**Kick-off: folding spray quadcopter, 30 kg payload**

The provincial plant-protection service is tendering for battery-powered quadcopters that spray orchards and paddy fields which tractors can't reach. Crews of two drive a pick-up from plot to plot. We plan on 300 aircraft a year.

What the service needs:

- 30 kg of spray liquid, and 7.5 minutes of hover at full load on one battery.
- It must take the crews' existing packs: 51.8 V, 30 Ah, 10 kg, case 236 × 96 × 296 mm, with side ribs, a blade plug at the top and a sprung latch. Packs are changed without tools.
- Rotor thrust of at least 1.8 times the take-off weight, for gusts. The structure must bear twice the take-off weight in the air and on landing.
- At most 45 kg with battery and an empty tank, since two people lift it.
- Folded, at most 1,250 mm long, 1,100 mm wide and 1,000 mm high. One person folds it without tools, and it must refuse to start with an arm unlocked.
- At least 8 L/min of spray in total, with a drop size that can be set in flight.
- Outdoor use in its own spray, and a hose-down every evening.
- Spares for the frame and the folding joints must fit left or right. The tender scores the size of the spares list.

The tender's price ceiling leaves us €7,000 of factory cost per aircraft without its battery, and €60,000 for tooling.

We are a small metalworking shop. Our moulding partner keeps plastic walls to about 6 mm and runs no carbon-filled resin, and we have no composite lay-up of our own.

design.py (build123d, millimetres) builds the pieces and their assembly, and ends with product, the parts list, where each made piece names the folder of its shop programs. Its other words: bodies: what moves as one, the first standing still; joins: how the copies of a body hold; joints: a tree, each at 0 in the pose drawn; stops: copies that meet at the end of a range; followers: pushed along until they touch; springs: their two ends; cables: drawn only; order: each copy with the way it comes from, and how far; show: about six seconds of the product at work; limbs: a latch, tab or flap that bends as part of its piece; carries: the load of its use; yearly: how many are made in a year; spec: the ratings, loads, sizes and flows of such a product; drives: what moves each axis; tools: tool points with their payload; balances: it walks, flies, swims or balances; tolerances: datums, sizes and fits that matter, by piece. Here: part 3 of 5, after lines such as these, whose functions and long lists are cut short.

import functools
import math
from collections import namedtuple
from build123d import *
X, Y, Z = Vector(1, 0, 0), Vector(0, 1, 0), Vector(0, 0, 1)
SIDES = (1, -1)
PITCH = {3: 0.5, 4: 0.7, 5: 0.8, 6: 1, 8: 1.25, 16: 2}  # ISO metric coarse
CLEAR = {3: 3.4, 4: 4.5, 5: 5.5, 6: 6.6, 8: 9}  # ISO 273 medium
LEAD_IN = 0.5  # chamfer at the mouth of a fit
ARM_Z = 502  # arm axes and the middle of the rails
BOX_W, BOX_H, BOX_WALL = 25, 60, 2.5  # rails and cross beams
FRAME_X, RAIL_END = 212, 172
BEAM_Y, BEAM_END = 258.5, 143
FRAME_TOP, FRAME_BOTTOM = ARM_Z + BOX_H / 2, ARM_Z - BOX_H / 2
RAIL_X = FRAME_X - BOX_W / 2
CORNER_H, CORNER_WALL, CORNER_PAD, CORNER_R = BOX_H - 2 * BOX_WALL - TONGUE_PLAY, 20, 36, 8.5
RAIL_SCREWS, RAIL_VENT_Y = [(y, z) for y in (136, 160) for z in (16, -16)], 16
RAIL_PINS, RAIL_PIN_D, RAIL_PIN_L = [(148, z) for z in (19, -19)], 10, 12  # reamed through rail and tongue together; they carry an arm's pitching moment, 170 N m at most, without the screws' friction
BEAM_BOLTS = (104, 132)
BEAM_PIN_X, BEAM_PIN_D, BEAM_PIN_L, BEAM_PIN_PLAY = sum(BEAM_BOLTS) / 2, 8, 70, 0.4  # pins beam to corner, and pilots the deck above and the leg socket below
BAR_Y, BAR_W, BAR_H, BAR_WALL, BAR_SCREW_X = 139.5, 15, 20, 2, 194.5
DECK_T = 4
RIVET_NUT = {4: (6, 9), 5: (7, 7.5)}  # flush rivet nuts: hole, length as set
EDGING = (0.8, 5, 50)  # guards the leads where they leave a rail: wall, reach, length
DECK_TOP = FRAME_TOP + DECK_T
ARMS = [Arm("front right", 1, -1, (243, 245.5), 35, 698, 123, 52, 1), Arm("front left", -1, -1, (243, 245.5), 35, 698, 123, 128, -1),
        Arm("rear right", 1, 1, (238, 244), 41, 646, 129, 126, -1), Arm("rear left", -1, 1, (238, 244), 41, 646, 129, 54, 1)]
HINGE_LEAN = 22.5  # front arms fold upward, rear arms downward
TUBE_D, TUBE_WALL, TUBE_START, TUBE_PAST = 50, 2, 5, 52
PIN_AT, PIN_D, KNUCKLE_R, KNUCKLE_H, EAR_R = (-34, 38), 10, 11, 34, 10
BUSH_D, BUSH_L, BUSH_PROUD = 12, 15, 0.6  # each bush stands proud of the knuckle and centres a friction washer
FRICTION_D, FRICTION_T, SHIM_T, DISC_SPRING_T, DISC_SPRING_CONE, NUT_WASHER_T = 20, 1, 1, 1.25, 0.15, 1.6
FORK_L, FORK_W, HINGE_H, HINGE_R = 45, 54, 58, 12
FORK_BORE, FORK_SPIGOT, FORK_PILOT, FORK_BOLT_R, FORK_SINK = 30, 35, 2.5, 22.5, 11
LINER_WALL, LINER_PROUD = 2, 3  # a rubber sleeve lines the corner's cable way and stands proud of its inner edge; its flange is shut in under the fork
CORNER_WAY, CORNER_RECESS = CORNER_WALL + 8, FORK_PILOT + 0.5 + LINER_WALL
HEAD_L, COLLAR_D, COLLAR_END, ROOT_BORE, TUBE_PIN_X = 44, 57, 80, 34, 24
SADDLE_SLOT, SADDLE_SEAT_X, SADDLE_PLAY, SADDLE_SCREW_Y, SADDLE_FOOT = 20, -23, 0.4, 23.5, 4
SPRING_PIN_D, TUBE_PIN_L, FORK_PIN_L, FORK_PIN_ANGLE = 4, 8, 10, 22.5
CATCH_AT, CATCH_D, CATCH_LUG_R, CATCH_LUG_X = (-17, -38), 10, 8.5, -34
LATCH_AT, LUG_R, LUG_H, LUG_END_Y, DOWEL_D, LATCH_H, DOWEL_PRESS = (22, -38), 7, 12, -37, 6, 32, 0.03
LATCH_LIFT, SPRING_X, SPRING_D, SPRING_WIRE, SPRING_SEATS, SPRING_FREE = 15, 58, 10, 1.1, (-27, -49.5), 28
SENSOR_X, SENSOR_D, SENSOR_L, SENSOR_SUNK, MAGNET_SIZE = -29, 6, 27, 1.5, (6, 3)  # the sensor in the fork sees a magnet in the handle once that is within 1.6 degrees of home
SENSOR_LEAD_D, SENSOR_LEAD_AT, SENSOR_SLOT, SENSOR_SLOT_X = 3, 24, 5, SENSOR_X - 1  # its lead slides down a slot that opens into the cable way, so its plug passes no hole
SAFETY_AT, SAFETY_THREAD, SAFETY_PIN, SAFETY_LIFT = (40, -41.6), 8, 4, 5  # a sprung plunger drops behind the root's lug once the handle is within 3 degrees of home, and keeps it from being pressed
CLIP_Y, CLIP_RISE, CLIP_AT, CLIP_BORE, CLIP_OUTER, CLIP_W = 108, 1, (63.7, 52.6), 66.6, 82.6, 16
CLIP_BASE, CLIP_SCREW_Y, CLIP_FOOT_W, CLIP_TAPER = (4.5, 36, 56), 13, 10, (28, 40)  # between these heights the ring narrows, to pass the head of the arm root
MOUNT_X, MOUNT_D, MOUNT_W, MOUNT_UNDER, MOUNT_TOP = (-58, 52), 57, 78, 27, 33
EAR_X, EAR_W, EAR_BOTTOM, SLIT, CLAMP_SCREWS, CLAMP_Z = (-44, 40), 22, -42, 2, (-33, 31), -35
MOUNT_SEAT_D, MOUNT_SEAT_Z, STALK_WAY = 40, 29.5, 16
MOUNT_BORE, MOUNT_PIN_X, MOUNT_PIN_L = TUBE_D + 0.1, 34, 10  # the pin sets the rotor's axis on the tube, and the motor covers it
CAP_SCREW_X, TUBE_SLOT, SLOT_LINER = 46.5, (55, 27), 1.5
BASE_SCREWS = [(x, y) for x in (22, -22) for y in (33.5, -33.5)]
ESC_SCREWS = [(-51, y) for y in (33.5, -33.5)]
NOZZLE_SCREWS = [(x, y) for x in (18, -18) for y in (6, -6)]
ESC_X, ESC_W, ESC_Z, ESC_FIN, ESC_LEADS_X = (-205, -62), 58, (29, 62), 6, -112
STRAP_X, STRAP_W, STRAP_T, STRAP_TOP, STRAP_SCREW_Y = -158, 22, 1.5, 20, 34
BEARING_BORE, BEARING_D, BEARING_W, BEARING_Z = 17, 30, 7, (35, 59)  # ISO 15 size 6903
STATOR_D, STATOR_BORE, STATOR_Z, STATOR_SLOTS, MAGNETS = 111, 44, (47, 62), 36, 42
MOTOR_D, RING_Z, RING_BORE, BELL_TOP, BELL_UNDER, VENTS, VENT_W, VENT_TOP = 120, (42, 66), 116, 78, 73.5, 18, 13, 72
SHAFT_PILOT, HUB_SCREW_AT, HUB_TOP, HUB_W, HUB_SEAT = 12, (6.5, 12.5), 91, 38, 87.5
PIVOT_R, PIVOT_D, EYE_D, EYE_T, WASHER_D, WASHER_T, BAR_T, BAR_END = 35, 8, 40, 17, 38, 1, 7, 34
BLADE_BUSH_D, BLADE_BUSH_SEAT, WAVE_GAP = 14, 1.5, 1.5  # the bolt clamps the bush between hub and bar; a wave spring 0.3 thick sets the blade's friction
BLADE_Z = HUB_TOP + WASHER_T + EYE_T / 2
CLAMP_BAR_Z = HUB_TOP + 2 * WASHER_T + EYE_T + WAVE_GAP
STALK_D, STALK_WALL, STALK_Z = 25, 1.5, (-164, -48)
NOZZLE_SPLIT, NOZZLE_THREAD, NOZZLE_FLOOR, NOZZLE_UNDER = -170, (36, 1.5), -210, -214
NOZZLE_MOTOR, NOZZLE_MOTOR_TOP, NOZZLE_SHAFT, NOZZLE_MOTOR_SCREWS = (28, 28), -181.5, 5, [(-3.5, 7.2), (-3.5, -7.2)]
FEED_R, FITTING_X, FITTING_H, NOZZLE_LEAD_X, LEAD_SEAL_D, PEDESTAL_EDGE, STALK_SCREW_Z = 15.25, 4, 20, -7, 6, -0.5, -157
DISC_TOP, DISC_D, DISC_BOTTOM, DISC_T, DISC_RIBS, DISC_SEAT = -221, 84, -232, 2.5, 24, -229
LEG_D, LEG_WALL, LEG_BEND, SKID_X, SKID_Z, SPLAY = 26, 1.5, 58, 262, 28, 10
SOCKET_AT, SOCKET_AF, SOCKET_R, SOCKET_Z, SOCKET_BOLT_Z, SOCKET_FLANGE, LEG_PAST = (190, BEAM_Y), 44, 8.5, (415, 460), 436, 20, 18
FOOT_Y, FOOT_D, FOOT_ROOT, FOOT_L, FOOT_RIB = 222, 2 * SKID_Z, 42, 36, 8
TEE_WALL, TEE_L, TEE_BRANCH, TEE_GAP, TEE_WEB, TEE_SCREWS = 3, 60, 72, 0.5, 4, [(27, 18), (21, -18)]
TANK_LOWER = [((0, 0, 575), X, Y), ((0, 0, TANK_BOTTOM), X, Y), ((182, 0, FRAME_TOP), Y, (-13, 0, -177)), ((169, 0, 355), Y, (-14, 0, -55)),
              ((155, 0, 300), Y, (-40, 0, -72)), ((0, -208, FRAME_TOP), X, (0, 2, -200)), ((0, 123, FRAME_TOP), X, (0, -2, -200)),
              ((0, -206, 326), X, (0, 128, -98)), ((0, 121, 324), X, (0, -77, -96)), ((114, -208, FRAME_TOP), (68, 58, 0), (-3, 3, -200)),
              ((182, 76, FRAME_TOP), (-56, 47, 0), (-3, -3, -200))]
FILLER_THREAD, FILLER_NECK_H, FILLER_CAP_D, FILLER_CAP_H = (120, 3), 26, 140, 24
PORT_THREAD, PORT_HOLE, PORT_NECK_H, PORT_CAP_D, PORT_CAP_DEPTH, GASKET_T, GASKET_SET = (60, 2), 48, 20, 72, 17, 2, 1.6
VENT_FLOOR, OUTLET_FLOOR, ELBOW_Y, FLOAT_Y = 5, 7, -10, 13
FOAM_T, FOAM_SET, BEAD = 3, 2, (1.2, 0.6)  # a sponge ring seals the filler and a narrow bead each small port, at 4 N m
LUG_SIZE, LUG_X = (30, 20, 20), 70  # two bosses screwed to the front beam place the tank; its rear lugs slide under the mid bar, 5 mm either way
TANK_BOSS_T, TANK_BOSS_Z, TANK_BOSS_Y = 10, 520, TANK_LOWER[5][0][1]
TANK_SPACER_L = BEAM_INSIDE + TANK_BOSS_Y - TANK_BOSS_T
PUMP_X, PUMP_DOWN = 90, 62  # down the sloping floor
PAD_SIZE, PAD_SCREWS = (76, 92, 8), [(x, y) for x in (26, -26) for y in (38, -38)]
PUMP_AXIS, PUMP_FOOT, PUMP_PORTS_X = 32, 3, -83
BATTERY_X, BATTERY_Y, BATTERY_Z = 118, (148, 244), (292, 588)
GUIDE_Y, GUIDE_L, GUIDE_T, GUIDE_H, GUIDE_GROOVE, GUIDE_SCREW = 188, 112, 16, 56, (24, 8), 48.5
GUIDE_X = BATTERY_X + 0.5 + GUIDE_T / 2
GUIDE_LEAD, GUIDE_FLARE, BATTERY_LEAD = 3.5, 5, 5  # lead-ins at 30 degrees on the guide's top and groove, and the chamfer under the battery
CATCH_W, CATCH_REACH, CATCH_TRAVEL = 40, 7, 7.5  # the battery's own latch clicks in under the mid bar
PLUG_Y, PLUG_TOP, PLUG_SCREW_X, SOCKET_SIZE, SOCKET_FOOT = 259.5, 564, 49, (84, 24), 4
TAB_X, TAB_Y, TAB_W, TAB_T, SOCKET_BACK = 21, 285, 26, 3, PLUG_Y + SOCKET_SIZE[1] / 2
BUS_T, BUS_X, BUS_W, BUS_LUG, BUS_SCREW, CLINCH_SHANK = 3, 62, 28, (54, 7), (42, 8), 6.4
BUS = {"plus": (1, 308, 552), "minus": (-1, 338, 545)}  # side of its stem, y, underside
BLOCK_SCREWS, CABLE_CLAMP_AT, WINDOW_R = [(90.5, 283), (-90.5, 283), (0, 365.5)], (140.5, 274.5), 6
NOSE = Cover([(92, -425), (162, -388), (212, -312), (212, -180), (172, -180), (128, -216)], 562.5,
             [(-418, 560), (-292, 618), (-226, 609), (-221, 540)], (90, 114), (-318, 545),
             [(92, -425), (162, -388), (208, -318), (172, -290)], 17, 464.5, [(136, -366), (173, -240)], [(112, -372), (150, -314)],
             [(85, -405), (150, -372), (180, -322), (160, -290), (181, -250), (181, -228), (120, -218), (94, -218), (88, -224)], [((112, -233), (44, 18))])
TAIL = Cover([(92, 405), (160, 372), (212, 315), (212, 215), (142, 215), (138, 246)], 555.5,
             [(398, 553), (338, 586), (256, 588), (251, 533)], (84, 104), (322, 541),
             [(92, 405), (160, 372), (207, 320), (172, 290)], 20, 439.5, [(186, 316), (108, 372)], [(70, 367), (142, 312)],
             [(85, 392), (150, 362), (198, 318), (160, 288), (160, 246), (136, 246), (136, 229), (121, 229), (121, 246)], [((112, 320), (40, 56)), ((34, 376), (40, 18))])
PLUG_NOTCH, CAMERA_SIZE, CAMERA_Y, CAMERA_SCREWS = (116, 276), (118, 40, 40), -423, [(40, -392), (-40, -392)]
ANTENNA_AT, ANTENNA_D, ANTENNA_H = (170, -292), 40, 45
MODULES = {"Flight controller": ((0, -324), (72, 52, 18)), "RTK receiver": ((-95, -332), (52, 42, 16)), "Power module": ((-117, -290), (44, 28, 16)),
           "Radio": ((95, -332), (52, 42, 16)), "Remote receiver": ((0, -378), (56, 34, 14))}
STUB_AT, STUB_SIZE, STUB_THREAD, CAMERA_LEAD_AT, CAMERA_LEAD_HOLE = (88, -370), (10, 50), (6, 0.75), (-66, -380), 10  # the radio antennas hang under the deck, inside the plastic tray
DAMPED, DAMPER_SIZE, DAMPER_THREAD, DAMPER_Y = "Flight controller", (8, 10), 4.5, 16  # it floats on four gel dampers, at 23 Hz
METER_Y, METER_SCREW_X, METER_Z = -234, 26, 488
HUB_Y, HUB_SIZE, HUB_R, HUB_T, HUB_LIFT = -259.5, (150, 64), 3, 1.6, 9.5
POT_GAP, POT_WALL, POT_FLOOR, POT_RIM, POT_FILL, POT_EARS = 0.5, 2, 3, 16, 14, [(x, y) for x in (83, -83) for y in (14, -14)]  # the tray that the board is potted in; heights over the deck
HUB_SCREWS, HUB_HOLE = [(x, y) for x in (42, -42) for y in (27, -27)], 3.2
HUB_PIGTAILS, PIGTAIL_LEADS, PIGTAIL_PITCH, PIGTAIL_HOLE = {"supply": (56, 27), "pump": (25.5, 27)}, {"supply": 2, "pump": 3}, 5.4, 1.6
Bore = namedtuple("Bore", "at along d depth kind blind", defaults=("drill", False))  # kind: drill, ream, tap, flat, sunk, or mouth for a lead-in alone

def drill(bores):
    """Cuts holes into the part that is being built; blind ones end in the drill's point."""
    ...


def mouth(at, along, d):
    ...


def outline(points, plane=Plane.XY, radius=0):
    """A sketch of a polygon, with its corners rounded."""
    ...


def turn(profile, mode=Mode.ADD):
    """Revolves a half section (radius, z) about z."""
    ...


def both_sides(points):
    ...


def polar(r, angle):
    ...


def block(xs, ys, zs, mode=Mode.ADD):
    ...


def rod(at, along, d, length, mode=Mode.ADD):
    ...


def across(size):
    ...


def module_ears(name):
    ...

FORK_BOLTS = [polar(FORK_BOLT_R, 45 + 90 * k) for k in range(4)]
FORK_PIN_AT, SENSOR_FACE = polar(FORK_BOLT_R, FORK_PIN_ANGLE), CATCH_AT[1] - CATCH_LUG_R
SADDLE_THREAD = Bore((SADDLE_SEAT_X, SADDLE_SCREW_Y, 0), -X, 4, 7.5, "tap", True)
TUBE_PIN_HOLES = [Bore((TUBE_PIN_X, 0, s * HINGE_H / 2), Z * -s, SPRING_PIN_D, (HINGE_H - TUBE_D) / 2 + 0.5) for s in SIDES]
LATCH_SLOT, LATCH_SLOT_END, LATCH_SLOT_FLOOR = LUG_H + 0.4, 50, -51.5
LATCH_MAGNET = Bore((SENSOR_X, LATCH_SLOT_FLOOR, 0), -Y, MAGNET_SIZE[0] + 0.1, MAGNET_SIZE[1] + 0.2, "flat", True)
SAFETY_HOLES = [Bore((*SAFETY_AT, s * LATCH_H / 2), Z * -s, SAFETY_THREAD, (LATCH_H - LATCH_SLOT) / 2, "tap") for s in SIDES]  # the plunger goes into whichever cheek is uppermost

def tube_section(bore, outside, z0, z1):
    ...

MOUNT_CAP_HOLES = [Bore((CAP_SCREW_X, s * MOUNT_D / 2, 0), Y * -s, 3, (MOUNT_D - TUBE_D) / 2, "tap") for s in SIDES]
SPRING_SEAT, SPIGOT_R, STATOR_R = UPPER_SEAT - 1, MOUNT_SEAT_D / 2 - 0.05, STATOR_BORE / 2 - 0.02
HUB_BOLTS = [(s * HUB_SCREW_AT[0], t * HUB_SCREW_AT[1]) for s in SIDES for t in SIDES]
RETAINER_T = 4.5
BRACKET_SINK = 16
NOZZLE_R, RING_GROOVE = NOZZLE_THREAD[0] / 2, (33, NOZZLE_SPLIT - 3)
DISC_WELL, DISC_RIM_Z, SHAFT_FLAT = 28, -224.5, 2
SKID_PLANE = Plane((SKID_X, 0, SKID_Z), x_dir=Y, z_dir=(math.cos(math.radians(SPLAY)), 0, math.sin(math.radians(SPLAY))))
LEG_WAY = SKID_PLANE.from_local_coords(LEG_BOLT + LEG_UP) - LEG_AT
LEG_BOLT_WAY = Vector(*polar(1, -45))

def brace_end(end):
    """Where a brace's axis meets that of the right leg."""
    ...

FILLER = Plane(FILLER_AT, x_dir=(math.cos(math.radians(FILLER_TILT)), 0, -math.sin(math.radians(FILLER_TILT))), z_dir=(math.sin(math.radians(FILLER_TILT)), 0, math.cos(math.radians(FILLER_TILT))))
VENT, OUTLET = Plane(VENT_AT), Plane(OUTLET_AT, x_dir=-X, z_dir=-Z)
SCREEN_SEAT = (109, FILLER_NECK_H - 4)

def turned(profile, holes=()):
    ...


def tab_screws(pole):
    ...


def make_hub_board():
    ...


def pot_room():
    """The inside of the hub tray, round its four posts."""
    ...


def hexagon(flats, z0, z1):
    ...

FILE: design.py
def nut(d, flats, high, collar=0):  # ISO 10511 with a collar, ISO 4035 without
    with BuildPart() as piece:
        hexagon(flats, 0, high)
        if collar:
            rod((0, 0, high), Z, 0.93 * flats, collar)
        rod((0, 0, 0), Z, d, 2 * d, Mode.SUBTRACT)
    return piece.part


def ring(bore, outside, high):
    return turned(tube_section(bore, outside, 0, high))


def slug(d, high):
    return turned([(0, 0), (d / 2, 0), (d / 2, high), (0, high)])


def bearing_ring(seat_d, race_d):
    r, edge = seat_d / 2, math.copysign(0.3, race_d - seat_d)
    return turned([(race_d / 2, 0), (r + edge, 0), (r, 0.3), (r, BEARING_W - 0.3), (r + edge, BEARING_W), (race_d / 2, BEARING_W)])


HINGE_BOLT = (60, 13)  # ISO 7379: shoulder and M8 thread


def hinge_bolt():
    shoulder, end, r = -HINGE_BOLT[0], -sum(HINGE_BOLT), PIN_D / 2 - 0.01
    with BuildPart() as bolt:
        turn([(0, end), (4, end), (4, shoulder), (r, shoulder), (r, 0), (8, 0), (8, 6.2), (7.2, 7), (0, 7)])
        with BuildSketch(Plane.XY.offset(7)):
            RegularPolygon(2.5, 6, major_radius=False)
        extrude(amount=-4, mode=Mode.SUBTRACT)
    return bolt.part


def dowel(d):  # ISO 8734
    r = d / 2
    return turned([(0, 0), (r - 0.6, 0), (r, 0.6), (r, LATCH_H - 0.6), (r - 0.6, LATCH_H), (0, LATCH_H)])


def spring_pin(d, length, lead=0.7, square=False):  # ISO 8752 as fitted; its slit is left out
    r = d / 2 + 0.02
    outer_end = [(r, 0)] if square else [(r, -lead), (r - 0.3, 0)]
    return turned([(0.6 * r, 0), (0.6 * r, -length), (r - 0.3, -length), (r, lead - length), *outer_end])


PLUNGER_THREAD, PLUNGER_NECK = SAFETY_HOLES[0].depth - 0.3, 4


def plunger_body():
    with BuildPart() as body:
        rod((0, 0, 0), -Z, SAFETY_THREAD, PLUNGER_THREAD)
        hexagon(10, 0, PLUNGER_NECK)
        rod((0, 0, PLUNGER_NECK), -Z, SAFETY_PIN + 0.1, 20, Mode.SUBTRACT)
    return body.part


def plunger_pin():
    r, tip, top = SAFETY_PIN / 2, -PLUNGER_THREAD - SAFETY_LIFT, PLUNGER_NECK + 10
    return turned([(0, tip), (r - 0.4, tip), (r, tip + 0.4), (r, PLUNGER_NECK), (5, PLUNGER_NECK), (5, top - 4), (7, top - 3), (7, top - 1), (6, top), (0, top)])


def o_ring():
    with BuildPart() as seal:
        Torus(RING_GROOVE[0] / 2 + 1, 1)
    return seal.part


def hinge_bush():
    r, outer, end = PIN_D / 2 + 0.02, BUSH_D / 2 + 0.02, BUSH_PROUD - BUSH_L
    return turned([(r, BUSH_PROUD), (outer - 0.2, BUSH_PROUD), (outer, BUSH_PROUD - 0.3), (outer, end + 0.3), (outer - 0.2, end), (r, end)])


def friction_washer():
    r, bore = FRICTION_D / 2, BUSH_D / 2 + 0.1
    return turned([(bore, 0), (r, 0), (r, FRICTION_T - 0.3), (r - 0.3, FRICTION_T), (bore, FRICTION_T)])


def disc_spring():  # DIN 2093, as pressed
    bore, r = PIN_D / 2 + 0.1, FRICTION_D / 2
    return turned([(bore, DISC_SPRING_CONE), (r, 0), (r, DISC_SPRING_T), (bore, DISC_SPRING_CONE + DISC_SPRING_T)])


def lock_sensor():
    """z runs from the sensing face; the stiff root of the lead stands out along x."""
    with BuildPart() as sensor:
        rod((0, 0, 0), Z, SENSOR_D - 0.06, SENSOR_L)
        rod((0, 0, SENSOR_LEAD_AT), X, SENSOR_LEAD_D, SENSOR_D)
    return sensor.part


def rivet_nut(d):
    """As set: a small countersunk head, and the bulge behind the rail's wall."""
    r, length = RIVET_NUT[d][0] / 2, RIVET_NUT[d][1]
    return turned([(d / 2, 0), (d / 2, -length), (r, -length), (r, -BOX_WALL - 1), (r + 0.8, -BOX_WALL - 1), (r + 0.8, -BOX_WALL), (r, -BOX_WALL), (r, -LEAD_IN), (r + LEAD_IN, 0)])


def clinch_nut():  # M5
    return turned([(2.5, -0.9), (CLINCH_SHANK / 2, -0.9), (CLINCH_SHANK / 2, 0), (4.35, 0), (4.35, 2), (2.5, 2)])


def grommet():
    (w, h), lip = NOSE.windows[0][1], 1
    with BuildPart() as rubber:
        for z0, z1, more in ((0, DECK_T, 0), (-1.2, 0, lip), (DECK_T, DECK_T + 1.2, lip)):
            with BuildSketch(Plane.XY.offset(z0)):
                RectangleRounded(w + 2 * more, h + 2 * more, WINDOW_R + more)
                RectangleRounded(w - 3, h - 3, WINDOW_R - 1.5, mode=Mode.SUBTRACT)
            extrude(amount=z1 - z0)
    return rubber.part


def slot_grommet():
    """Lines the tube's slot under the speed controller."""
    with BuildPart() as liner:
        with BuildSketch():
            SlotOverall(TUBE_SLOT[0] + 0.4, TUBE_SLOT[1] + 0.4)
            SlotOverall(*(size - 2 * SLOT_LINER for size in TUBE_SLOT), mode=Mode.SUBTRACT)
        extrude(amount=TUBE_D)
        rod((-50, 0, 0), X, TUBE_D, 100, Mode.INTERSECT)
        rod((-50, 0, 0), X, TUBE_D - 2 * TUBE_WALL - 3, 100, Mode.SUBTRACT)
    return liner.part


def way_grommet():
    """z points out of the corner, from the floor of its recess."""
    r, flange, end = FORK_BORE / 2, FORK_SPIGOT / 2 - 0.3, CORNER_RECESS - CORNER_WALL - LINER_PROUD
    with BuildPart() as liner:
        with BuildSketch(Plane.XZ) as section:
            Polygon((r - LINER_WALL, LINER_WALL), (r - LINER_WALL, end), (r, end), (r, 0), (flange, 0), (flange, LINER_WALL), align=None)
            fillet(section.vertices().group_by(Axis.X)[0], 0.9 * LINER_WALL)
        revolve(axis=Axis.Z)
    return liner.part


def edging():
    """A channel over the end of a wall; z points away from the wall."""
    wall, reach, length = EDGING
    with BuildPart() as strip:
        block(across(BOX_WALL + 2 * wall), across(length), (-reach, wall))
        fillet(strip.edges().filter_by(Axis.Y).group_by(Axis.Z)[-1], wall)
        block(across(BOX_WALL), across(length), (-reach, 0), Mode.SUBTRACT)
    return strip.part


def cable_clamp():
    """Its screw is at the origin; the loop holds the four motor leads of one side."""
    with BuildPart() as clamp:
        with BuildSketch(Plane.XZ):
            with Locations((20, 7.5)):
                RectangleRounded(30, 15, 4.5)
            with Locations((3, 0.75)):
                Rectangle(15, 1.5)
            with Locations((20, 7.5)):
                RectangleRounded(27, 12, 3, mode=Mode.SUBTRACT)
        extrude(amount=4.5, both=True)
        drill([Bore((0, 0, 0), Z, CLEAR[4], 1.5)])
    return clamp.part


def potting():
    """Covers the board and the feet of its parts; only the sealed plugs and the pigtails come out of it."""
    with BuildPart() as resin:
        add(pot_room())
        split(bisect_by=Plane.XY.offset(POT_FILL), keep=Keep.BOTTOM)
        add(Pos(0, 0, HUB_LIFT) * make_hub_board(), mode=Mode.SUBTRACT)
        for x, y in HUB_SCREWS:
            rod((x, y, HUB_LIFT), Z, 5.6, HUB_T + 2.5, Mode.SUBTRACT)
        for x, y in HUB_PIGTAILS.values():
            block((x - 6, x + 6), (y - 2.6, y + 2.6), (HUB_LIFT + HUB_T, POT_FILL), Mode.SUBTRACT)
    return resin.part


def round_grommet():
    r = CAMERA_LEAD_HOLE / 2
    return turned([(2, -2.5), (r - 1, -2.5), (r + 0.6, -1), (r + 0.6, 0), (r, 0), (r, DECK_T), (r + 1.5, DECK_T), (r + 1.5, DECK_T + 1.5), (2, DECK_T + 1.5)])


def stub_antenna():
    (d, length), stud = STUB_SIZE, STUB_THREAD[0] / 2
    with BuildPart() as stub:
        turn([(0, -10), (stud, -10), (stud, 0), (d / 2, 0), (d / 2 - 0.5, length), (0, length)])
        fillet(stub.faces().sort_by(Axis.Z)[-1].edges(), 3)
    return stub.part


def spacer_post(d, length):
    """A hexagon spacer with a stud below and a thread above."""
    with BuildPart() as post:
        hexagon(7, 0, length)
        rod((0, 0, 0), -Z, d, DECK_T)
        rod((0, 0, length), -Z, d, min(length - 0.8, 9), Mode.SUBTRACT)
    return post.part


def post_threads(d, length):
    return [thread(d, (0, 0, 0), (0, 0, -DECK_T), True), thread(d, (0, 0, length), (0, 0, length - min(length - 0.8, 9)))]


def thread(d, start, end, male=False, pitch=None):
    return {"male": male, "d": d, "pitch": pitch or PITCH[d], "from": list(start), "to": list(end)}


def threads_of(bores):
    return [thread(b.d, tuple(Vector(b.at)), tuple(Vector(b.at) + Vector(b.along) * b.depth)) for b in bores]


def hinge_roll(arm):
    return math.degrees(math.atan2(-arm.end * math.sin(math.radians(HINGE_LEAN)), -arm.side * arm.end * math.cos(math.radians(HINGE_LEAN))))


def arm_tube(arm):
    with BuildPart() as tube:
        rod((TUBE_START, 0, 0), X, TUBE_D, arm.length + TUBE_PAST - TUBE_START)
        rod((0, 0, 0), X, TUBE_D - 2 * TUBE_WALL, 2 * arm.length, Mode.SUBTRACT)
        for s in SIDES:  # a pair of pin holes for either side of the aircraft
            pin = Z.rotate(Axis.X, s * HINGE_LEAN)
            rod(X * TUBE_PIN_X - pin * TUBE_D, pin, SPRING_PIN_D + 0.05, 2 * TUBE_D, Mode.SUBTRACT)
        rod((arm.length + MOUNT_PIN_X, 0, 0), Z, SPRING_PIN_D + 0.05, TUBE_D, Mode.SUBTRACT)
        rod((arm.length + CAP_SCREW_X, -TUBE_D, 0), Y, CLEAR[3], 2 * TUBE_D, Mode.SUBTRACT)
        with BuildSketch(Plane((arm.length + ESC_LEADS_X, 0, 0))):
            SlotOverall(*TUBE_SLOT)
        extrude(amount=TUBE_D, mode=Mode.SUBTRACT)
        if arm.end > 0:
            rod((arm.length, 0, 0), -Z, STALK_WAY + 2, TUBE_D, Mode.SUBTRACT)
    return tube.part


def stator():
    """36 wound teeth on a spoked aluminium carrier."""
    z0, z1 = STATOR_Z
    with BuildPart() as wound:
        with BuildSketch(Plane.XY.offset(z0)):
            Circle(STATOR_D / 2)
            with PolarLocations(STATOR_D / 2, STATOR_SLOTS, 180 / STATOR_SLOTS):
                Rectangle(24, 1.6, mode=Mode.SUBTRACT)
            Circle(STATOR_BORE / 2, mode=Mode.SUBTRACT)
            with PolarLocations(31, 6, 30):
                Circle(6.5, mode=Mode.SUBTRACT)
        extrude(amount=z1 - z0)
        with BuildSketch(Plane.XY.offset(z0 - 4)):
            with PolarLocations(47.5, STATOR_SLOTS):
                Rectangle(12, 5.5)
        extrude(amount=z1 - z0 + 8)
        drill([mouth((0, 0, z0), Z, STATOR_BORE)])
    return wound.part


def magnet_ring():
    with BuildPart() as rotor:
        turn(tube_section(RING_BORE, MOTOR_D, *RING_Z))
        drill([mouth((0, 0, RING_Z[1]), -Z, RING_BORE)])
        with BuildSketch(Plane.XY.offset(STATOR_Z[0] - 1)):
            with PolarLocations(RING_BORE / 2 - 0.65, MAGNETS):
                Rectangle(2.3, 7)
        extrude(amount=STATOR_Z[1] - STATOR_Z[0] + 1)
    return rotor.part

ESC_THREADS = [*(Bore((x, y, MOUNT_TOP), Z, 4, 6, "tap") for x, y in ESC_SCREWS), *(Bore((STRAP_X, s * STRAP_SCREW_Y, STRAP_TOP), Z, 4, 9, "tap") for s in SIDES)]


def speed_controller():
    (x0, x1), (z0, z1) = ESC_X, ESC_Z
    with BuildPart() as esc:
        with BuildSketch(Plane(((x0 + x1) / 2, 0, z0))):
            RectangleRounded(x1 - x0, ESC_W, 8)
        extrude(amount=z1 - z0)
        chamfer(esc.faces().sort_by(Axis.Z)[-1].edges(), 2)
        with BuildSketch(Plane(((x0 + x1) / 2, 0, z1))):
            with GridLocations(8, 1, 14, 1):
                Rectangle(2.4, ESC_W - 8)
            with GridLocations(x1 - x0 - 20, 1, 2, 1):
                RectangleRounded(10, ESC_W - 10, 3)
        extrude(amount=ESC_FIN)
        with BuildSketch(Plane(((x0 + x1) / 2, 0, z0 + 6))):  # the seam of its lid
            Rectangle(x1 - x0 + 2, ESC_W + 2)
            RectangleRounded(x1 - x0 - 1.6, ESC_W - 1.6, 7.2, mode=Mode.SUBTRACT)
        extrude(amount=1, mode=Mode.SUBTRACT)
        block((STRAP_X - STRAP_W / 2, STRAP_X + STRAP_W / 2), across(MOUNT_W + 2), (STRAP_TOP, z0))
        block((ESC_LEADS_X - 30, ESC_LEADS_X + 30), across(30), (z0 - 3, z0))
        rod((x0, 0, 0), X, TUBE_D, x1 - x0, Mode.SUBTRACT)
        x, y = ESC_SCREWS[0]
        for s in SIDES:
            extrude(outline([(x + 5, s * (y - 5)), (x + 5, s * (y + 5)), (x1 - 12, s * (y + 2)), (x1 - 12, s * 20)], Plane.XY.offset(MOUNT_TOP)), 6, Z)
        drill(ESC_THREADS)
    return esc.part


NOZZLE_MOTOR_THREADS = [Bore((x, y, NOZZLE_MOTOR_TOP), -Z, 3, 9, "tap") for x, y in NOZZLE_MOTOR_SCREWS]
DISC_THREAD = Bore((0, 0, DISC_SEAT), Z, 3, 7, "tap")


def nozzle_motor():
    d, length = NOZZLE_MOTOR
    return turned([(0, NOZZLE_MOTOR_TOP), (d / 2, NOZZLE_MOTOR_TOP), (d / 2 - 0.3, NOZZLE_MOTOR_TOP - length), (3.9, NOZZLE_MOTOR_TOP - length), (3.9, NOZZLE_UNDER),
                   (NOZZLE_SHAFT / 2 + 0.03, NOZZLE_UNDER), (NOZZLE_SHAFT / 2 + 0.03, NOZZLE_FLOOR + 22), (0, NOZZLE_FLOOR + 22)], NOZZLE_MOTOR_THREADS)


def nozzle_shaft():
    with BuildPart() as shaft:
        rod((0, 0, DISC_SEAT), Z, NOZZLE_SHAFT, NOZZLE_FLOOR + 21.9 - DISC_SEAT)
        block((SHAFT_FLAT, 5), across(10), (DISC_SEAT, DISC_TOP + 1), Mode.SUBTRACT)
        drill([DISC_THREAD])
    return shaft.part


BARB, CLAMP_W = {8: 6.5, 12: 10.5}, 5  # spigots for hoses of 6 x 8 and 9 x 12; their ridges are left out


def hose_clamp(hose):
    return ring(BARB[hose], BARB[hose] + 4, CLAMP_W)


def nozzle_fitting():
    """A round push-in fitting, with a stepped round bore."""
    return turned([(2.5, -10), (4, -10), (4, 0), (6.75, 0), (6.75, FITTING_H - 3), (5, FITTING_H - 3), (5, FITTING_H - 1), (6, FITTING_H - 1), (6, FITTING_H), (4, FITTING_H), (4, 6), (2.5, 6)])


VALVE_H, ELBOW_DROP, ELBOW_REACH, FITTING_THREAD = 7, 13, 24, OUTLET_FLOOR + GASKET_SET


def outlet_valve():
    """z points away from the tank; the strainer stands inside it. The valve is open only while an insert is clicked in."""
    with BuildPart() as valve:
        turn([(0, -40), (7, -40), (7, -FITTING_THREAD), (8, -FITTING_THREAD), (8, 0), (11, 0), (11, 1), (9, 1), (9, VALVE_H), (0, VALVE_H)])
        hexagon(19, 0, 3)
        block((-13, 0), across(8), (VALVE_H - 3, VALVE_H))  # thumb latch
        rod((0, 0, -38), Z, 11, 38 + VALVE_H, Mode.SUBTRACT)
        for z in (-13, -21, -29):
            rod((-8, 0, z), X, 6, 16, Mode.SUBTRACT)
    return valve.part


def outlet_elbow():
    with BuildPart() as elbow:
        turn([(0, -5), (5.48, -5), (5.48, VALVE_H), (7, VALVE_H), (7, ELBOW_DROP + 7), (0, ELBOW_DROP + 7)])
        rod((0, 0, ELBOW_DROP), -Y, BARB[12], ELBOW_REACH)
        rod((0, 0, -5), Z, 9, ELBOW_DROP + 10, Mode.SUBTRACT)
        rod((0, 0, ELBOW_DROP), -Y, 8.5, ELBOW_REACH, Mode.SUBTRACT)
    return elbow.part


def breather_valve():
    """An umbrella inside the vent cap, which lets air in and no liquid out."""
    return turned([(0, -2), (3, -2), (10, -0.5), (10, 0), (2.2, 0), (2.2, VENT_FLOOR), (2.9, VENT_FLOOR), (1.5, VENT_FLOOR + 3), (0, VENT_FLOOR + 3)])


def float_switch():
    return turned([(0, FITTING_THREAD), (4, FITTING_THREAD), (4, 0), (7, 0), (7, -3), (3, -3), (3, -16), (8, -16), (8, -32), (3, -32), (3, -40), (0, -40)])


def filler_screen():
    lip = SCREEN_SEAT[0] / 2 - 0.3
    return turned([(lip, 0), (lip, 2), (49, 2), (42, -58), (0, -58), (0, -59), (43, -59), (50, 0)])


SLOPE = Vector(TANK_LOWER[7][2]).normalized()
PAD = Plane(Vector(TANK_LOWER[7][0]) + X * PUMP_X + SLOPE * PUMP_DOWN, x_dir=X, z_dir=SLOPE.cross(X))
PUMP = PAD.offset(PAD_SIZE[2])
PUMP_MIDDLE = PUMP.from_local_coords((PUMP_PORTS_X, 0, PUMP_AXIS))
PUMP_IN, PUMP_OUT = PUMP_MIDDLE - X * 24, PUMP_MIDDLE + Vector(0, -11, 34)


def pump():
    with BuildPart() as unit:
        block(across(PAD_SIZE[0]), across(PAD_SIZE[1]), (0, PUMP_FOOT))
        block((-15, 30), across(40), (0, 12))
        rod((-15, 0, PUMP_AXIS), X, 57, 62)
        with BuildSketch(Plane((-71, 0, PUMP_AXIS), Y, X)):
            RectangleRounded(60, 60, 12)
        extrude(amount=56)
        with BuildSketch(Plane((-66, 0, PUMP_AXIS), Y, X)):
            with GridLocations(52, 52, 2, 2):
                Circle(5)
        extrude(amount=24)
        with BuildSketch(Plane((-15, 0, PUMP_AXIS), Y, X)):  # ribs along the motor, which carry the screws of its end cover
            with PolarLocations(28.5, 4, 45):
                SlotOverall(11, 7)
        extrude(amount=60)
        with BuildSketch(Plane((45, 0, PUMP_AXIS), Y, X)):
            with PolarLocations(30.5, 4, 45):
                Circle(2.5)
        extrude(amount=2.5)
        with BuildSketch(Plane((-50, 0, PUMP_AXIS), Y, X)):  # the seam of its head
            Rectangle(56, 62)
            RectangleRounded(60, 58.4, 11.2, mode=Mode.SUBTRACT)
            with GridLocations(52, 52, 2, 2):
                Circle(5, mode=Mode.SUBTRACT)
        extrude(amount=1, mode=Mode.SUBTRACT)
        rod((-71, 0, PUMP_AXIS), -X, 42, 25)
        up = PUMP.to_local_coords(PUMP.origin + Z)
        for end, way, d, length in ((PUMP_IN, X, BARB[12], 14), (PUMP_OUT, -up, BARB[8], 24)):
            rod(PUMP.to_local_coords(end), way, d, length)
            rod(PUMP.to_local_coords(end), way, d - 2, length - 4, Mode.SUBTRACT)
        drill([Bore((x, y, 0), Z, CLEAR[4], PUMP_FOOT) for x, y in PAD_SCREWS])
    return unit.part


METER_THREADS = [Bore((s * METER_SCREW_X, 0, 0), -Z, 4, 10, "tap") for s in SIDES]
METER_PORT, METER_IN = METER_Z - FRAME_TOP, 17


def flow_meter():
    with BuildPart() as meter:
        block(across(2 * METER_SCREW_X + 12), across(20), (-10, 0))
        block(across(44), across(20), (METER_PORT - 9, 0))
        for start, way, length in (((-34, 0, METER_PORT), X, 68), ((PUMP_OUT.X, 0, METER_PORT), Y, METER_IN)):
            rod(start, way, BARB[8], length)
        for start, way, length in (((-34, 0, METER_PORT), X, 68), ((PUMP_OUT.X, 0, METER_PORT), Y, METER_IN)):
            rod(start, way, 5, length, Mode.SUBTRACT)
        drill(METER_THREADS)
    return meter.part


CATCH_FOOT = FRAME_TOP - 20


def battery():
    (y0, y1), (z0, z1) = BATTERY_Y, BATTERY_Z
    with BuildPart() as pack:
        with BuildSketch(Plane((0, (y0 + y1) / 2, z0))):
            RectangleRounded(2 * BATTERY_X, y1 - y0, 8)
        extrude(amount=z1 - z0)
        chamfer(pack.faces().sort_by(Axis.Z)[-1].edges(), 2)
        chamfer(pack.faces().sort_by(Axis.Z)[0].edges(), BATTERY_LEAD)
        with BuildSketch(Plane((0, (y0 + y1) / 2, z1 - 31))):  # the seam of its lid
            Rectangle(2 * BATTERY_X + 2, y1 - y0 + 2)
            RectangleRounded(2 * BATTERY_X - 1.6, y1 - y0 - 1.6, 7.2, mode=Mode.SUBTRACT)
        extrude(amount=1, mode=Mode.SUBTRACT)
        block(across(300), (y0 + 24, y1 - 26), (z0, z0 + 9), Mode.SUBTRACT)  # feet
        block(across(2 * (BATTERY_X + 15)), (y0 + 1, y1 - 20), (FRAME_TOP, FRAME_TOP + BAR_H - 0.5))  # ledges
        reach, wide, foot = BATTERY_X + GUIDE_GROOVE[1] - 0.5, GUIDE_GROOVE[0] / 2 - 0.2, FRAME_TOP - GUIDE_H - 20  # guide ribs, tapered below
        ribs = outline([(GUIDE_Y + y, z) for y, z in both_sides([(wide - 5, foot), (wide, foot + 15), (wide, FRAME_TOP)])], Plane.YZ)
        ends = outline(both_sides([(BATTERY_X, foot), (reach, foot + 15), (reach, FRAME_TOP)]), Plane.XZ)
        add(extrude(ribs, reach, both=True, mode=Mode.PRIVATE) & extrude(ends, y1, both=True, mode=Mode.PRIVATE))
        block(across(CATCH_W + 0.4), (y0, y0 + 2), (CATCH_FOOT - 0.2, z1), Mode.SUBTRACT)  # the latch's pocket
        block(across(CATCH_W + 6.4), (y0 + 2, y0 + 6 + CATCH_TRAVEL), (CATCH_FOOT - 0.2, z1), Mode.SUBTRACT)
        block(across(150), (y0 + 14, y1 - 22), (z1 - 26, z1), Mode.SUBTRACT)  # grip
        block(across(180), (y0 + 28, y0 + 56), (z1 - 6, z1 + 7))
        block(across(80), (y1 - 4, PLUG_Y + 12), (PLUG_TOP, z1 - 2))
        block(across(56), (PLUG_Y - 4, PLUG_Y + 4), (PLUG_TOP - 16, PLUG_TOP))  # blade plug
    return pack.part


def battery_latch():
    """A slider that the fingers pull toward the grip; its nose catches under the mid bar."""
    y0, under_bar = BATTERY_Y[0], FRAME_TOP - 0.3
    with BuildPart() as slider:
        side = [(y0, CATCH_FOOT), (y0 + 6, CATCH_FOOT), (y0 + 6, BATTERY_Z[1] + 6), (y0, BATTERY_Z[1] + 6), (y0, under_bar), (y0 - CATCH_REACH, under_bar), (y0 - CATCH_REACH, under_bar - 5)]
        extrude(outline(side, Plane.YZ), CATCH_W / 2, both=True)
        block(across(CATCH_W + 6), (y0 + 2, y0 + 6), (CATCH_FOOT, BATTERY_Z[1] - 2))
    return slider.part


def battery_socket():
    """Its contacts float 1 mm each way, so that the guides alone place the battery; a rubber lip round its funnel seals on the plug."""
    with BuildPart() as socket:
        block(across(SOCKET_SIZE[0]), (PLUG_Y - SOCKET_SIZE[1] / 2, SOCKET_BACK), (DECK_TOP, PLUG_TOP - 0.1))
        block(across(2 * PLUG_SCREW_X + 12), (PLUG_Y - 8, PLUG_Y + 8), (DECK_TOP, DECK_TOP + SOCKET_FOOT))
        block(across(58), (PLUG_Y - 5, PLUG_Y + 5), (PLUG_TOP - 17, PLUG_TOP), Mode.SUBTRACT)
        with BuildSketch(Plane((0, PLUG_Y, PLUG_TOP - 4))):
            Rectangle(58, 10)
        extrude(amount=4, taper=-35, mode=Mode.SUBTRACT)
        rod((0, PLUG_Y, PLUG_TOP - 16), -Y, 3, SOCKET_SIZE[1], Mode.SUBTRACT)  # drain
        for pole, (side, _, z) in BUS.items():
            block([side * TAB_X + x for x in across(TAB_W)], (PLUG_Y + 10, TAB_Y + 6), (z + BUS_T, z + BUS_T + TAB_T))
            drill([Bore((x, y, z + BUS_T), Z, CLEAR[5], TAB_T) for x, y in tab_screws(pole)])
        drill([Bore((s * PLUG_SCREW_X, PLUG_Y, DECK_TOP), Z, CLEAR[4], SOCKET_FOOT) for s in SIDES])
    return socket.part


LUG_END, LUG_AXIS = 22, 3.75


def cable_lug():
    with BuildPart() as terminal:
        rod((0, 0, 0), Z, 11, 1)
        block((0, 12), across(6), (0, 1))
        rod((10, 0, LUG_AXIS + 0.1), X, 2 * LUG_AXIS, LUG_END - 10)
        rod((0, 0, 0), Z, 5.3, 1, Mode.SUBTRACT)
    return terminal.part


MODULE_EAR_T = 4


def damper():
    """A gel bobbin with a stud below and a thread above."""
    d, high = DAMPER_SIZE
    with BuildPart() as bobbin:
        rod((0, 0, 0), Z, d, high)
        rod((0, 0, 0), -Z, 3, DECK_T)
        rod((0, 0, high), -Z, 3, DAMPER_THREAD, Mode.SUBTRACT)
    return bobbin.part


def module(name):
    w, d, h = MODULES[name][1]
    with BuildPart() as case:
        with BuildSketch():
            RectangleRounded(w, d, 4)
        extrude(amount=h)
        chamfer(case.faces().sort_by(Axis.Z)[-1].edges(), 1.5)
        with BuildSketch():
            with Locations(*((0, y) for y in module_ears(name))):
                SlotOverall(w + 20, 10)
        extrude(amount=MODULE_EAR_T)
        drill([Bore((s * (w / 2 + 5), y, 0), Z, CLEAR[3], MODULE_EAR_T) for s in SIDES for y in module_ears(name)])
        with BuildSketch(Plane.XY.offset(h)):  # keyed sockets
            with Locations(*((x, d / 2 - 8) for x in range(-28, 29, 14) if abs(x) < w / 2 - 6)):
                Rectangle(10, 5)
        extrude(amount=-1, mode=Mode.SUBTRACT)
    return case.part


CAMERA_THREADS = [Bore((x, y - CAMERA_Y, 0), Z, 3, 7, "tap") for x, y in CAMERA_SCREWS]


def camera():
    w, d, h = CAMERA_SIZE
    with BuildPart() as unit:
        extrude(outline(both_sides([(w / 2, 0), (w / 2, h - 12), (w / 2 - 10, h)]), Plane.XZ, 2), d, Y)
        for x, z, bezel in ((0, h - 14, 22), (40, 17, 18), (-40, 17, 18)):  # lens and two lamps
            rod((x, 0, z), -Y, bezel, 2)
            rod((x, -2, z), Y, bezel - 5, 3, Mode.SUBTRACT)
        drill(CAMERA_THREADS)
    return unit.part


def antenna():
    with BuildPart() as dome:
        turn([(0, -9), (5, -9), (5, 0), (ANTENNA_D / 2 + 1, 0), (ANTENNA_D / 2 - 1, ANTENNA_H), (0, ANTENNA_H)])
        fillet(dome.faces().sort_by(Axis.Z)[-1].edges(), 6)
    return dome.part


# ======================================================================== Where the copies are

PLACES = {}


def place(name, at, body="frame", tag=None):
    PLACES.setdefault(name, []).append((at, body, tag))


def named(name, tag=None):
    return [f"{name}-{k + 1}" for k, (_, _, t) in enumerate(PLACES[name]) if tag is None or t == tag]


def one(name, tag=None):
    return named(name, tag)[0]


def seat(at, up=Z):
    """The place of a screw, nut or washer whose z axis points along up."""
    return Plane(at, z_dir=up).location


def point(frame, *at):
    return (frame * Pos(*at)).position


def way(frame, direction):
    return point(frame, direction) - frame.position


def level_frame(arm):
    x, y = polar(1, arm.sweep)
    return Plane((arm.side * arm.joint[0], arm.end * arm.joint[1], ARM_Z), (arm.side * x, arm.end * y, 0), Z).location


LEVEL = [level_frame(arm) for arm in ARMS]
HINGE = [frame * Rot(hinge_roll(arm), 0, 0) for arm, frame in zip(ARMS, LEVEL)]
DRIVE = [frame * Pos(arm.length, 0, 0) for arm, frame in zip(ARMS, LEVEL)]
ROTOR = [Pos(frame.position) * Rot(0, 0, arm.blades) for arm, frame in zip(ARMS, DRIVE)]
COVERS = {"Nose": NOSE, "Tail": TAIL}
FLIP = Rot(180, 0, 0)


def place_frame():
    for s in SIDES:
        turn_round = Rot(0, 0, 90 - 90 * s)
        place("Side rail", turn_round * Pos(RAIL_X, 0, ARM_Z), tag=s)
        place("Cross beam", Pos(0, -s * BEAM_Y, ARM_Z), tag=-s)
        place("Battery guide", Pos(s * GUIDE_X, GUIDE_Y, FRAME_TOP) * turn_round, tag=s)
        place("Bar screw, thread lock", Pos(s * BAR_SCREW_X, BAR_Y, FRAME_TOP + BAR_WALL))
        place("Rivet nut M5", Pos(s * BAR_SCREW_X, BAR_Y, FRAME_TOP), tag=s)
        place("Guide screw", Pos(s * GUIDE_X, BAR_Y, FRAME_TOP + BAR_WALL), tag="bar")
        place("Guide screw", Pos(s * GUIDE_X, GUIDE_Y + GUIDE_SCREW, DECK_TOP), tag="deck")
    place("Mid bar", Pos(0, BAR_Y, FRAME_TOP))
    for i, arm in enumerate(ARMS):
        s, e = arm.side, arm.end
        place("Rear corner" if e > 0 else "Front corner", Pos(0, 0, ARM_Z) * Rot(90 - 90 * e, 90 - 90 * s, 0), tag=i)
        for y, z in RAIL_SCREWS:
            place("Rail screw, thread lock", seat((s * FRAME_X, e * y, ARM_Z + z), X * s), tag=(s, e))
        for y, z in RAIL_PINS:
            place("Rail pin", seat((s * FRAME_X, e * y, ARM_Z + z), X * s), tag=i)
        for x in BEAM_BOLTS:
            place("Beam bolt", Pos(s * x, e * BEAM_Y, DECK_TOP), tag=s)
        place("Beam pin", Pos(s * BEAM_PIN_X, e * BEAM_Y, DECK_TOP), tag=i)
        place("Grommet edging", Plane((s * (FRAME_X - BOX_W + BOX_WALL / 2), e * RAIL_END, ARM_Z), X, Y * e).location, tag=s)
        place("Arm clip", Plane((s * FRAME_X, e * CLIP_Y, ARM_Z + CLIP_RISE), X * s, Z * -e).location, tag=i)
        for t in SIDES:
            place("Rivet nut M4", seat((s * FRAME_X, e * CLIP_Y + t * CLIP_SCREW_Y, ARM_Z + CLIP_RISE), X * s), tag=s)
            place("Clip screw", seat((s * (FRAME_X + CLIP_BASE[0]), e * CLIP_Y + t * CLIP_SCREW_Y, ARM_Z + CLIP_RISE), X * s), tag=i)


def place_landing_gear():
    for s in SIDES:
        skid = Rot(0, 0, 90 - 90 * s) * SKID_PLANE.location
        place("Skid", skid, tag=s)
        for e, end in zip(SIDES, ("Rear", "Front")):
            mirrored = lambda v: Vector(s * v.X, e * v.Y, v.Z)
            place("Foot", Plane((s * SKID_X, e * FOOT_Y, SKID_Z), mirrored(SKID_PLANE.y_dir), Y * e).location, tag=(s, e))
            place("Leg socket A" if s == e else "Leg socket B", Pos(s * SOCKET_AT[0], e * SOCKET_AT[1], 0) * Rot(0, 0, 90 - 90 * s), tag=(s, e))
            middle, out = mirrored(Vector(*SOCKET_AT, SOCKET_BOLT_Z)), mirrored(LEG_BOLT_WAY)
            place("Leg bolt", seat(middle + out * SOCKET_AF / 2, out), tag=(s, e))
            place("Lock nut M5", seat(middle - out * SOCKET_AF / 2, -out), tag=(s, e))
            cross = mirrored(brace_end(end))
            tee = Plane(cross, X * -s, (X * -s).cross(mirrored(LEG_WAY))).location
            place("Tee half A", tee, tag=(s, e))
            place("Tee half B", tee * FLIP, tag=(s, e))
            for x, y in TEE_SCREWS:
                place("Tee screw", tee * Pos(x, y, TEE_GAP + TEE_WEB), tag=(s, e))
                place("Lock nut M4", tee * Pos(x, y, -TEE_GAP - TEE_WEB) * FLIP, tag=(s, e))
            if s > 0:
                place(f"{end} brace", seat((0, cross.Y, cross.Z), X))


def place_arm(i, arm):
    hinge, drive, rotor = HINGE[i], DRIVE[i], ROTOR[i]
    fixed = lambda name, at: place(name, at, "frame", i)
    folds = lambda name, at: place(name, at, f"{arm.name} arm", i)
    spins = lambda name, at: place(name, at, f"{arm.name} rotor", i)
    fixed("Way grommet", hinge * seat((-FORK_L - CORNER_RECESS, 0, 0), X))
    fixed("Hinge fork", hinge)
    fixed("Cable saddle", hinge)
    fixed("Saddle screw, thread lock", hinge * seat(Vector(SADDLE_THREAD.at) + X * SADDLE_FOOT, X))
    for y, z in FORK_BOLTS:
        fixed("Fork screw", hinge * seat((-FORK_SINK, y, z), X))
    for s in SIDES:
        for name in ("Hinge bush", "Friction washer"):
            fixed(name, hinge * seat((*PIN_AT, s * KNUCKLE_H / 2), Z * s))
    fixed("Catch dowel", hinge * Pos(*CATCH_AT, -LATCH_H / 2))
    fixed("Lock sensor", hinge * Plane((SENSOR_X, SENSOR_FACE + SENSOR_SUNK, 0), -X, Y).location)
    fixed("Fork pin", hinge * seat((-FORK_L - 0.4 * FORK_PIN_L, *FORK_PIN_AT), -X))
    folds("Arm root", hinge)
    over, under = hinge * Pos(*PIN_AT, HINGE_H / 2), hinge * Pos(*PIN_AT, -HINGE_H / 2) * FLIP
    folds("Hinge shim", over)
    for k in (1, 0):
        folds("Disc spring", over * Pos(0, 0, SHIM_T + k * DISC_SPRING_T))
    folds("Hinge bolt", over * Pos(0, 0, SHIM_T + 2 * DISC_SPRING_T + DISC_SPRING_CONE))
    folds("Hinge washer", under)
    folds("Lock nut M8", under * Pos(0, 0, NUT_WASHER_T))
    folds("Latch dowel", hinge * Pos(*LATCH_AT, -LATCH_H / 2))
    folds("Latch spring", hinge * seat((SPRING_X, SPRING_SEATS[0], 0), -Y))
    for b in TUBE_PIN_HOLES:
        folds("Tube pin", hinge * seat(b.at, -b.along))
    place("Latch handle", hinge, f"{arm.name} latch", i)
    place("Lock magnet", hinge * seat((SENSOR_X, LATCH_SLOT_FLOOR - LATCH_MAGNET.depth, 0), Y), f"{arm.name} latch", i)
    upper = SAFETY_HOLES[way(hinge, Z).Z < 0]
    place("Safety plunger", hinge * seat(upper.at, -upper.along), f"{arm.name} latch", i)
    place("Safety pin", hinge * seat(upper.at, -upper.along), f"{arm.name} safety", i)
    folds(tube_name(arm), LEVEL[i])
    for name in ("Motor mount", "Speed controller", "Motor base", "Stator"):
        folds(name, drive)
    folds("ESC strap", drive * Pos(STRAP_X, 0, 0))
    folds("End cap", drive * Plane((MOUNT_X[1], 0, 0), Y, X).location)
    folds("Mount pin", drive * Pos(MOUNT_PIN_X, 0, MOUNT_TOP - 0.2))
    folds("Slot grommet", drive * Pos(ESC_LEADS_X, 0, 0))
    folds("Bearing spring", drive * Pos(0, 0, SPRING_SEAT))
    for b in MOUNT_CAP_HOLES:
        folds("Cap screw, thread lock", drive * seat(b.at, -b.along))
    for x in CLAMP_SCREWS:
        folds("Clamp screw, thread lock", drive * seat((x, EAR_W / 2, CLAMP_Z), Y))
    for x, y in BASE_SCREWS:
        folds("Motor screw, thread lock", drive * Pos(x, y, MOUNT_UNDER) * FLIP)
    for x, y in ESC_SCREWS:
        folds("ESC screw, thread lock", drive * Pos(x, y, MOUNT_UNDER) * FLIP)
    for s in SIDES:
        folds("Strap screw, thread lock", drive * Pos(STRAP_X, s * STRAP_SCREW_Y, STRAP_TOP - STRAP_T) * FLIP)
    for z in BEARING_Z:
        folds("Bearing outer ring", drive * Pos(0, 0, z))
        spins("Bearing inner ring", drive * Pos(0, 0, z))
    for name in ("Motor shaft", "Bearing spacer", "Motor bell", "Magnet ring", "Rotor hub"):
        spins(name, rotor)
    spins("Shaft retainer", rotor * Pos(0, 0, BEARING_Z[0]) * FLIP)
    spins("Retainer screw, thread lock", rotor * Pos(0, 0, BEARING_Z[0] - RETAINER_T) * FLIP)
    for x, y in HUB_BOLTS:
        spins("Hub screw, thread lock", rotor * Pos(x, y, HUB_SEAT))
    spins("Blade clamp", rotor * Pos(0, 0, CLAMP_BAR_Z))
    for k in (0, 1):
        pivot = rotor * Rot(0, 0, 180 * k) * Pos(PIVOT_R, 0, 0)
        place("Lower blade washer", pivot * Pos(0, 0, HUB_TOP), f"{arm.name} rotor", (i, k))
        place("Upper blade washer", pivot * Pos(0, 0, BLADE_Z + EYE_T / 2), f"{arm.name} rotor", (i, k))
        place("Wave washer", pivot * Pos(0, 0, CLAMP_BAR_Z - WAVE_GAP), f"{arm.name} rotor", (i, k))
        spins("Blade bolt, thread lock", pivot * Pos(0, 0, CLAMP_BAR_Z + BAR_T))
        for name in (blade_name(arm), "Blade sleeve"):
            place(name, pivot * Pos(0, 0, BLADE_Z), f"{arm.name} blade {k + 1}", (i, k))
        place("Blade bush", pivot * Pos(0, 0, HUB_TOP - BLADE_BUSH_SEAT), f"{arm.name} rotor", (i, k))
    if arm.end > 0:
        for name in ("Nozzle bracket", "Nozzle stalk", "Nozzle cap", "Nozzle shell", "Nozzle motor"):
            folds(name, drive)
        folds("Nozzle seal", drive * Pos(0, 0, NOZZLE_SPLIT - 1.5))
        folds("Nozzle fitting", drive * Pos(FITTING_X, 0, STALK_Z[0]))
        folds("Lead seal", drive * Pos(NOZZLE_LEAD_X, 0, NOZZLE_MOTOR_TOP))
        folds("Mount grommet", drive * Pos(0, 0, EAR_BOTTOM))
        for x, y in NOZZLE_SCREWS:
            folds("Bracket screw, thread lock", drive * Pos(x, y, -66 + BRACKET_SINK) * FLIP)
        for s, (x, y) in zip(SIDES, NOZZLE_MOTOR_SCREWS):
            folds("Nozzle motor screw", drive * Pos(x, y, STALK_Z[0]))
            folds("Stalk screw, thread lock", drive * seat((0, s * (STALK_D / 2 + 6), STALK_SCREW_Z), Y * s))
        for name, at in (("Nozzle shaft", drive), ("Nozzle disc", drive), ("Disc screw, thread lock", drive * Pos(0, 0, DISC_BOTTOM) * FLIP)):
            place(name, at, f"{arm.name} disc", i)


def tube_name(arm):
    return "Rear arm tube" if arm.end > 0 else "Front arm tube"


def blade_name(arm):
    return "Rotor blade CCW" if arm.spin > 0 else "Rotor blade CW"


def place_tank():
    place("Tank", Pos())
    filler = FILLER.location
    place("Filler neck", filler)
    place("Fill tube", filler)
    place("Filler screen", filler * Pos(0, 0, SCREEN_SEAT[1]))
    for name in ("Filler cap", "Filler gasket"):
        place(name, filler * Pos(0, 0, FILLER_NECK_H + FOAM_SET), "filler cap")
    for name, port in (("Vent cap", VENT), ("Outlet cap", OUTLET)):
        place("Port neck", port.location, tag=name)
        for piece in (name, "Port gasket"):
            place(piece, port.location * Pos(0, 0, PORT_NECK_H + GASKET_SET), tag=name)
    place("Elbow gasket", OUTLET_TOP * Pos(0, ELBOW_Y, OUTLET_FLOOR))
    place("Float gasket", OUTLET_TOP * Pos(0, FLOAT_Y, 0))
    place("Outlet valve", ELBOW)
    place("Outlet elbow", ELBOW)
    place("Breather valve", VENT.location * Pos(0, 0, PORT_NECK_H + GASKET_SET))
    place("Float switch", OUTLET_TOP * Pos(0, FLOAT_Y, -GASKET_SET))
    place("Hose clamp 12", ELBOW * seat((0, 1 + CLAMP_W - ELBOW_REACH, ELBOW_DROP), -Y), tag="Outlet elbow-1")
    place("Hose clamp 12", seat(PUMP_IN + X * (1 + CLAMP_W), -X), tag="Pump-1")
    place("Hose clamp 8", seat(PUMP_OUT - Z * (1 + CLAMP_W)), tag="Pump-1")
    for s in SIDES:
        back, down = Vector(TANK_LOWER[6][0]), Vector(TANK_LOWER[6][2]).normalized()
        place("Tank lug", Plane(back + X * s * LUG_X + down * 0.25, X, -down).location)
        face = Plane((s * LUG_X, TANK_BOSS_Y - TANK_BOSS_T, TANK_BOSS_Z), X, -Y).location
        for name in ("Tank boss", "Brass insert", "Tank spacer"):
            place(name, face, tag=s)
        place("Tank screw", face * Pos(0, 0, TANK_SPACER_L + BOX_WALL))
    place("Pump pad", PAD.location)
    place("Pump", PUMP.location)
    for x, y in PAD_SCREWS:
        place("Brass insert", PUMP.location * Pos(x, y, 0), tag="pump")
        place("Pump screw", PUMP.location * Pos(x, y, PUMP_FOOT))


OUTLET_TOP = OUTLET.location * Pos(0, 0, PORT_NECK_H + GASKET_SET)
ELBOW = OUTLET_TOP * Pos(0, ELBOW_Y, FITTING_THREAD)
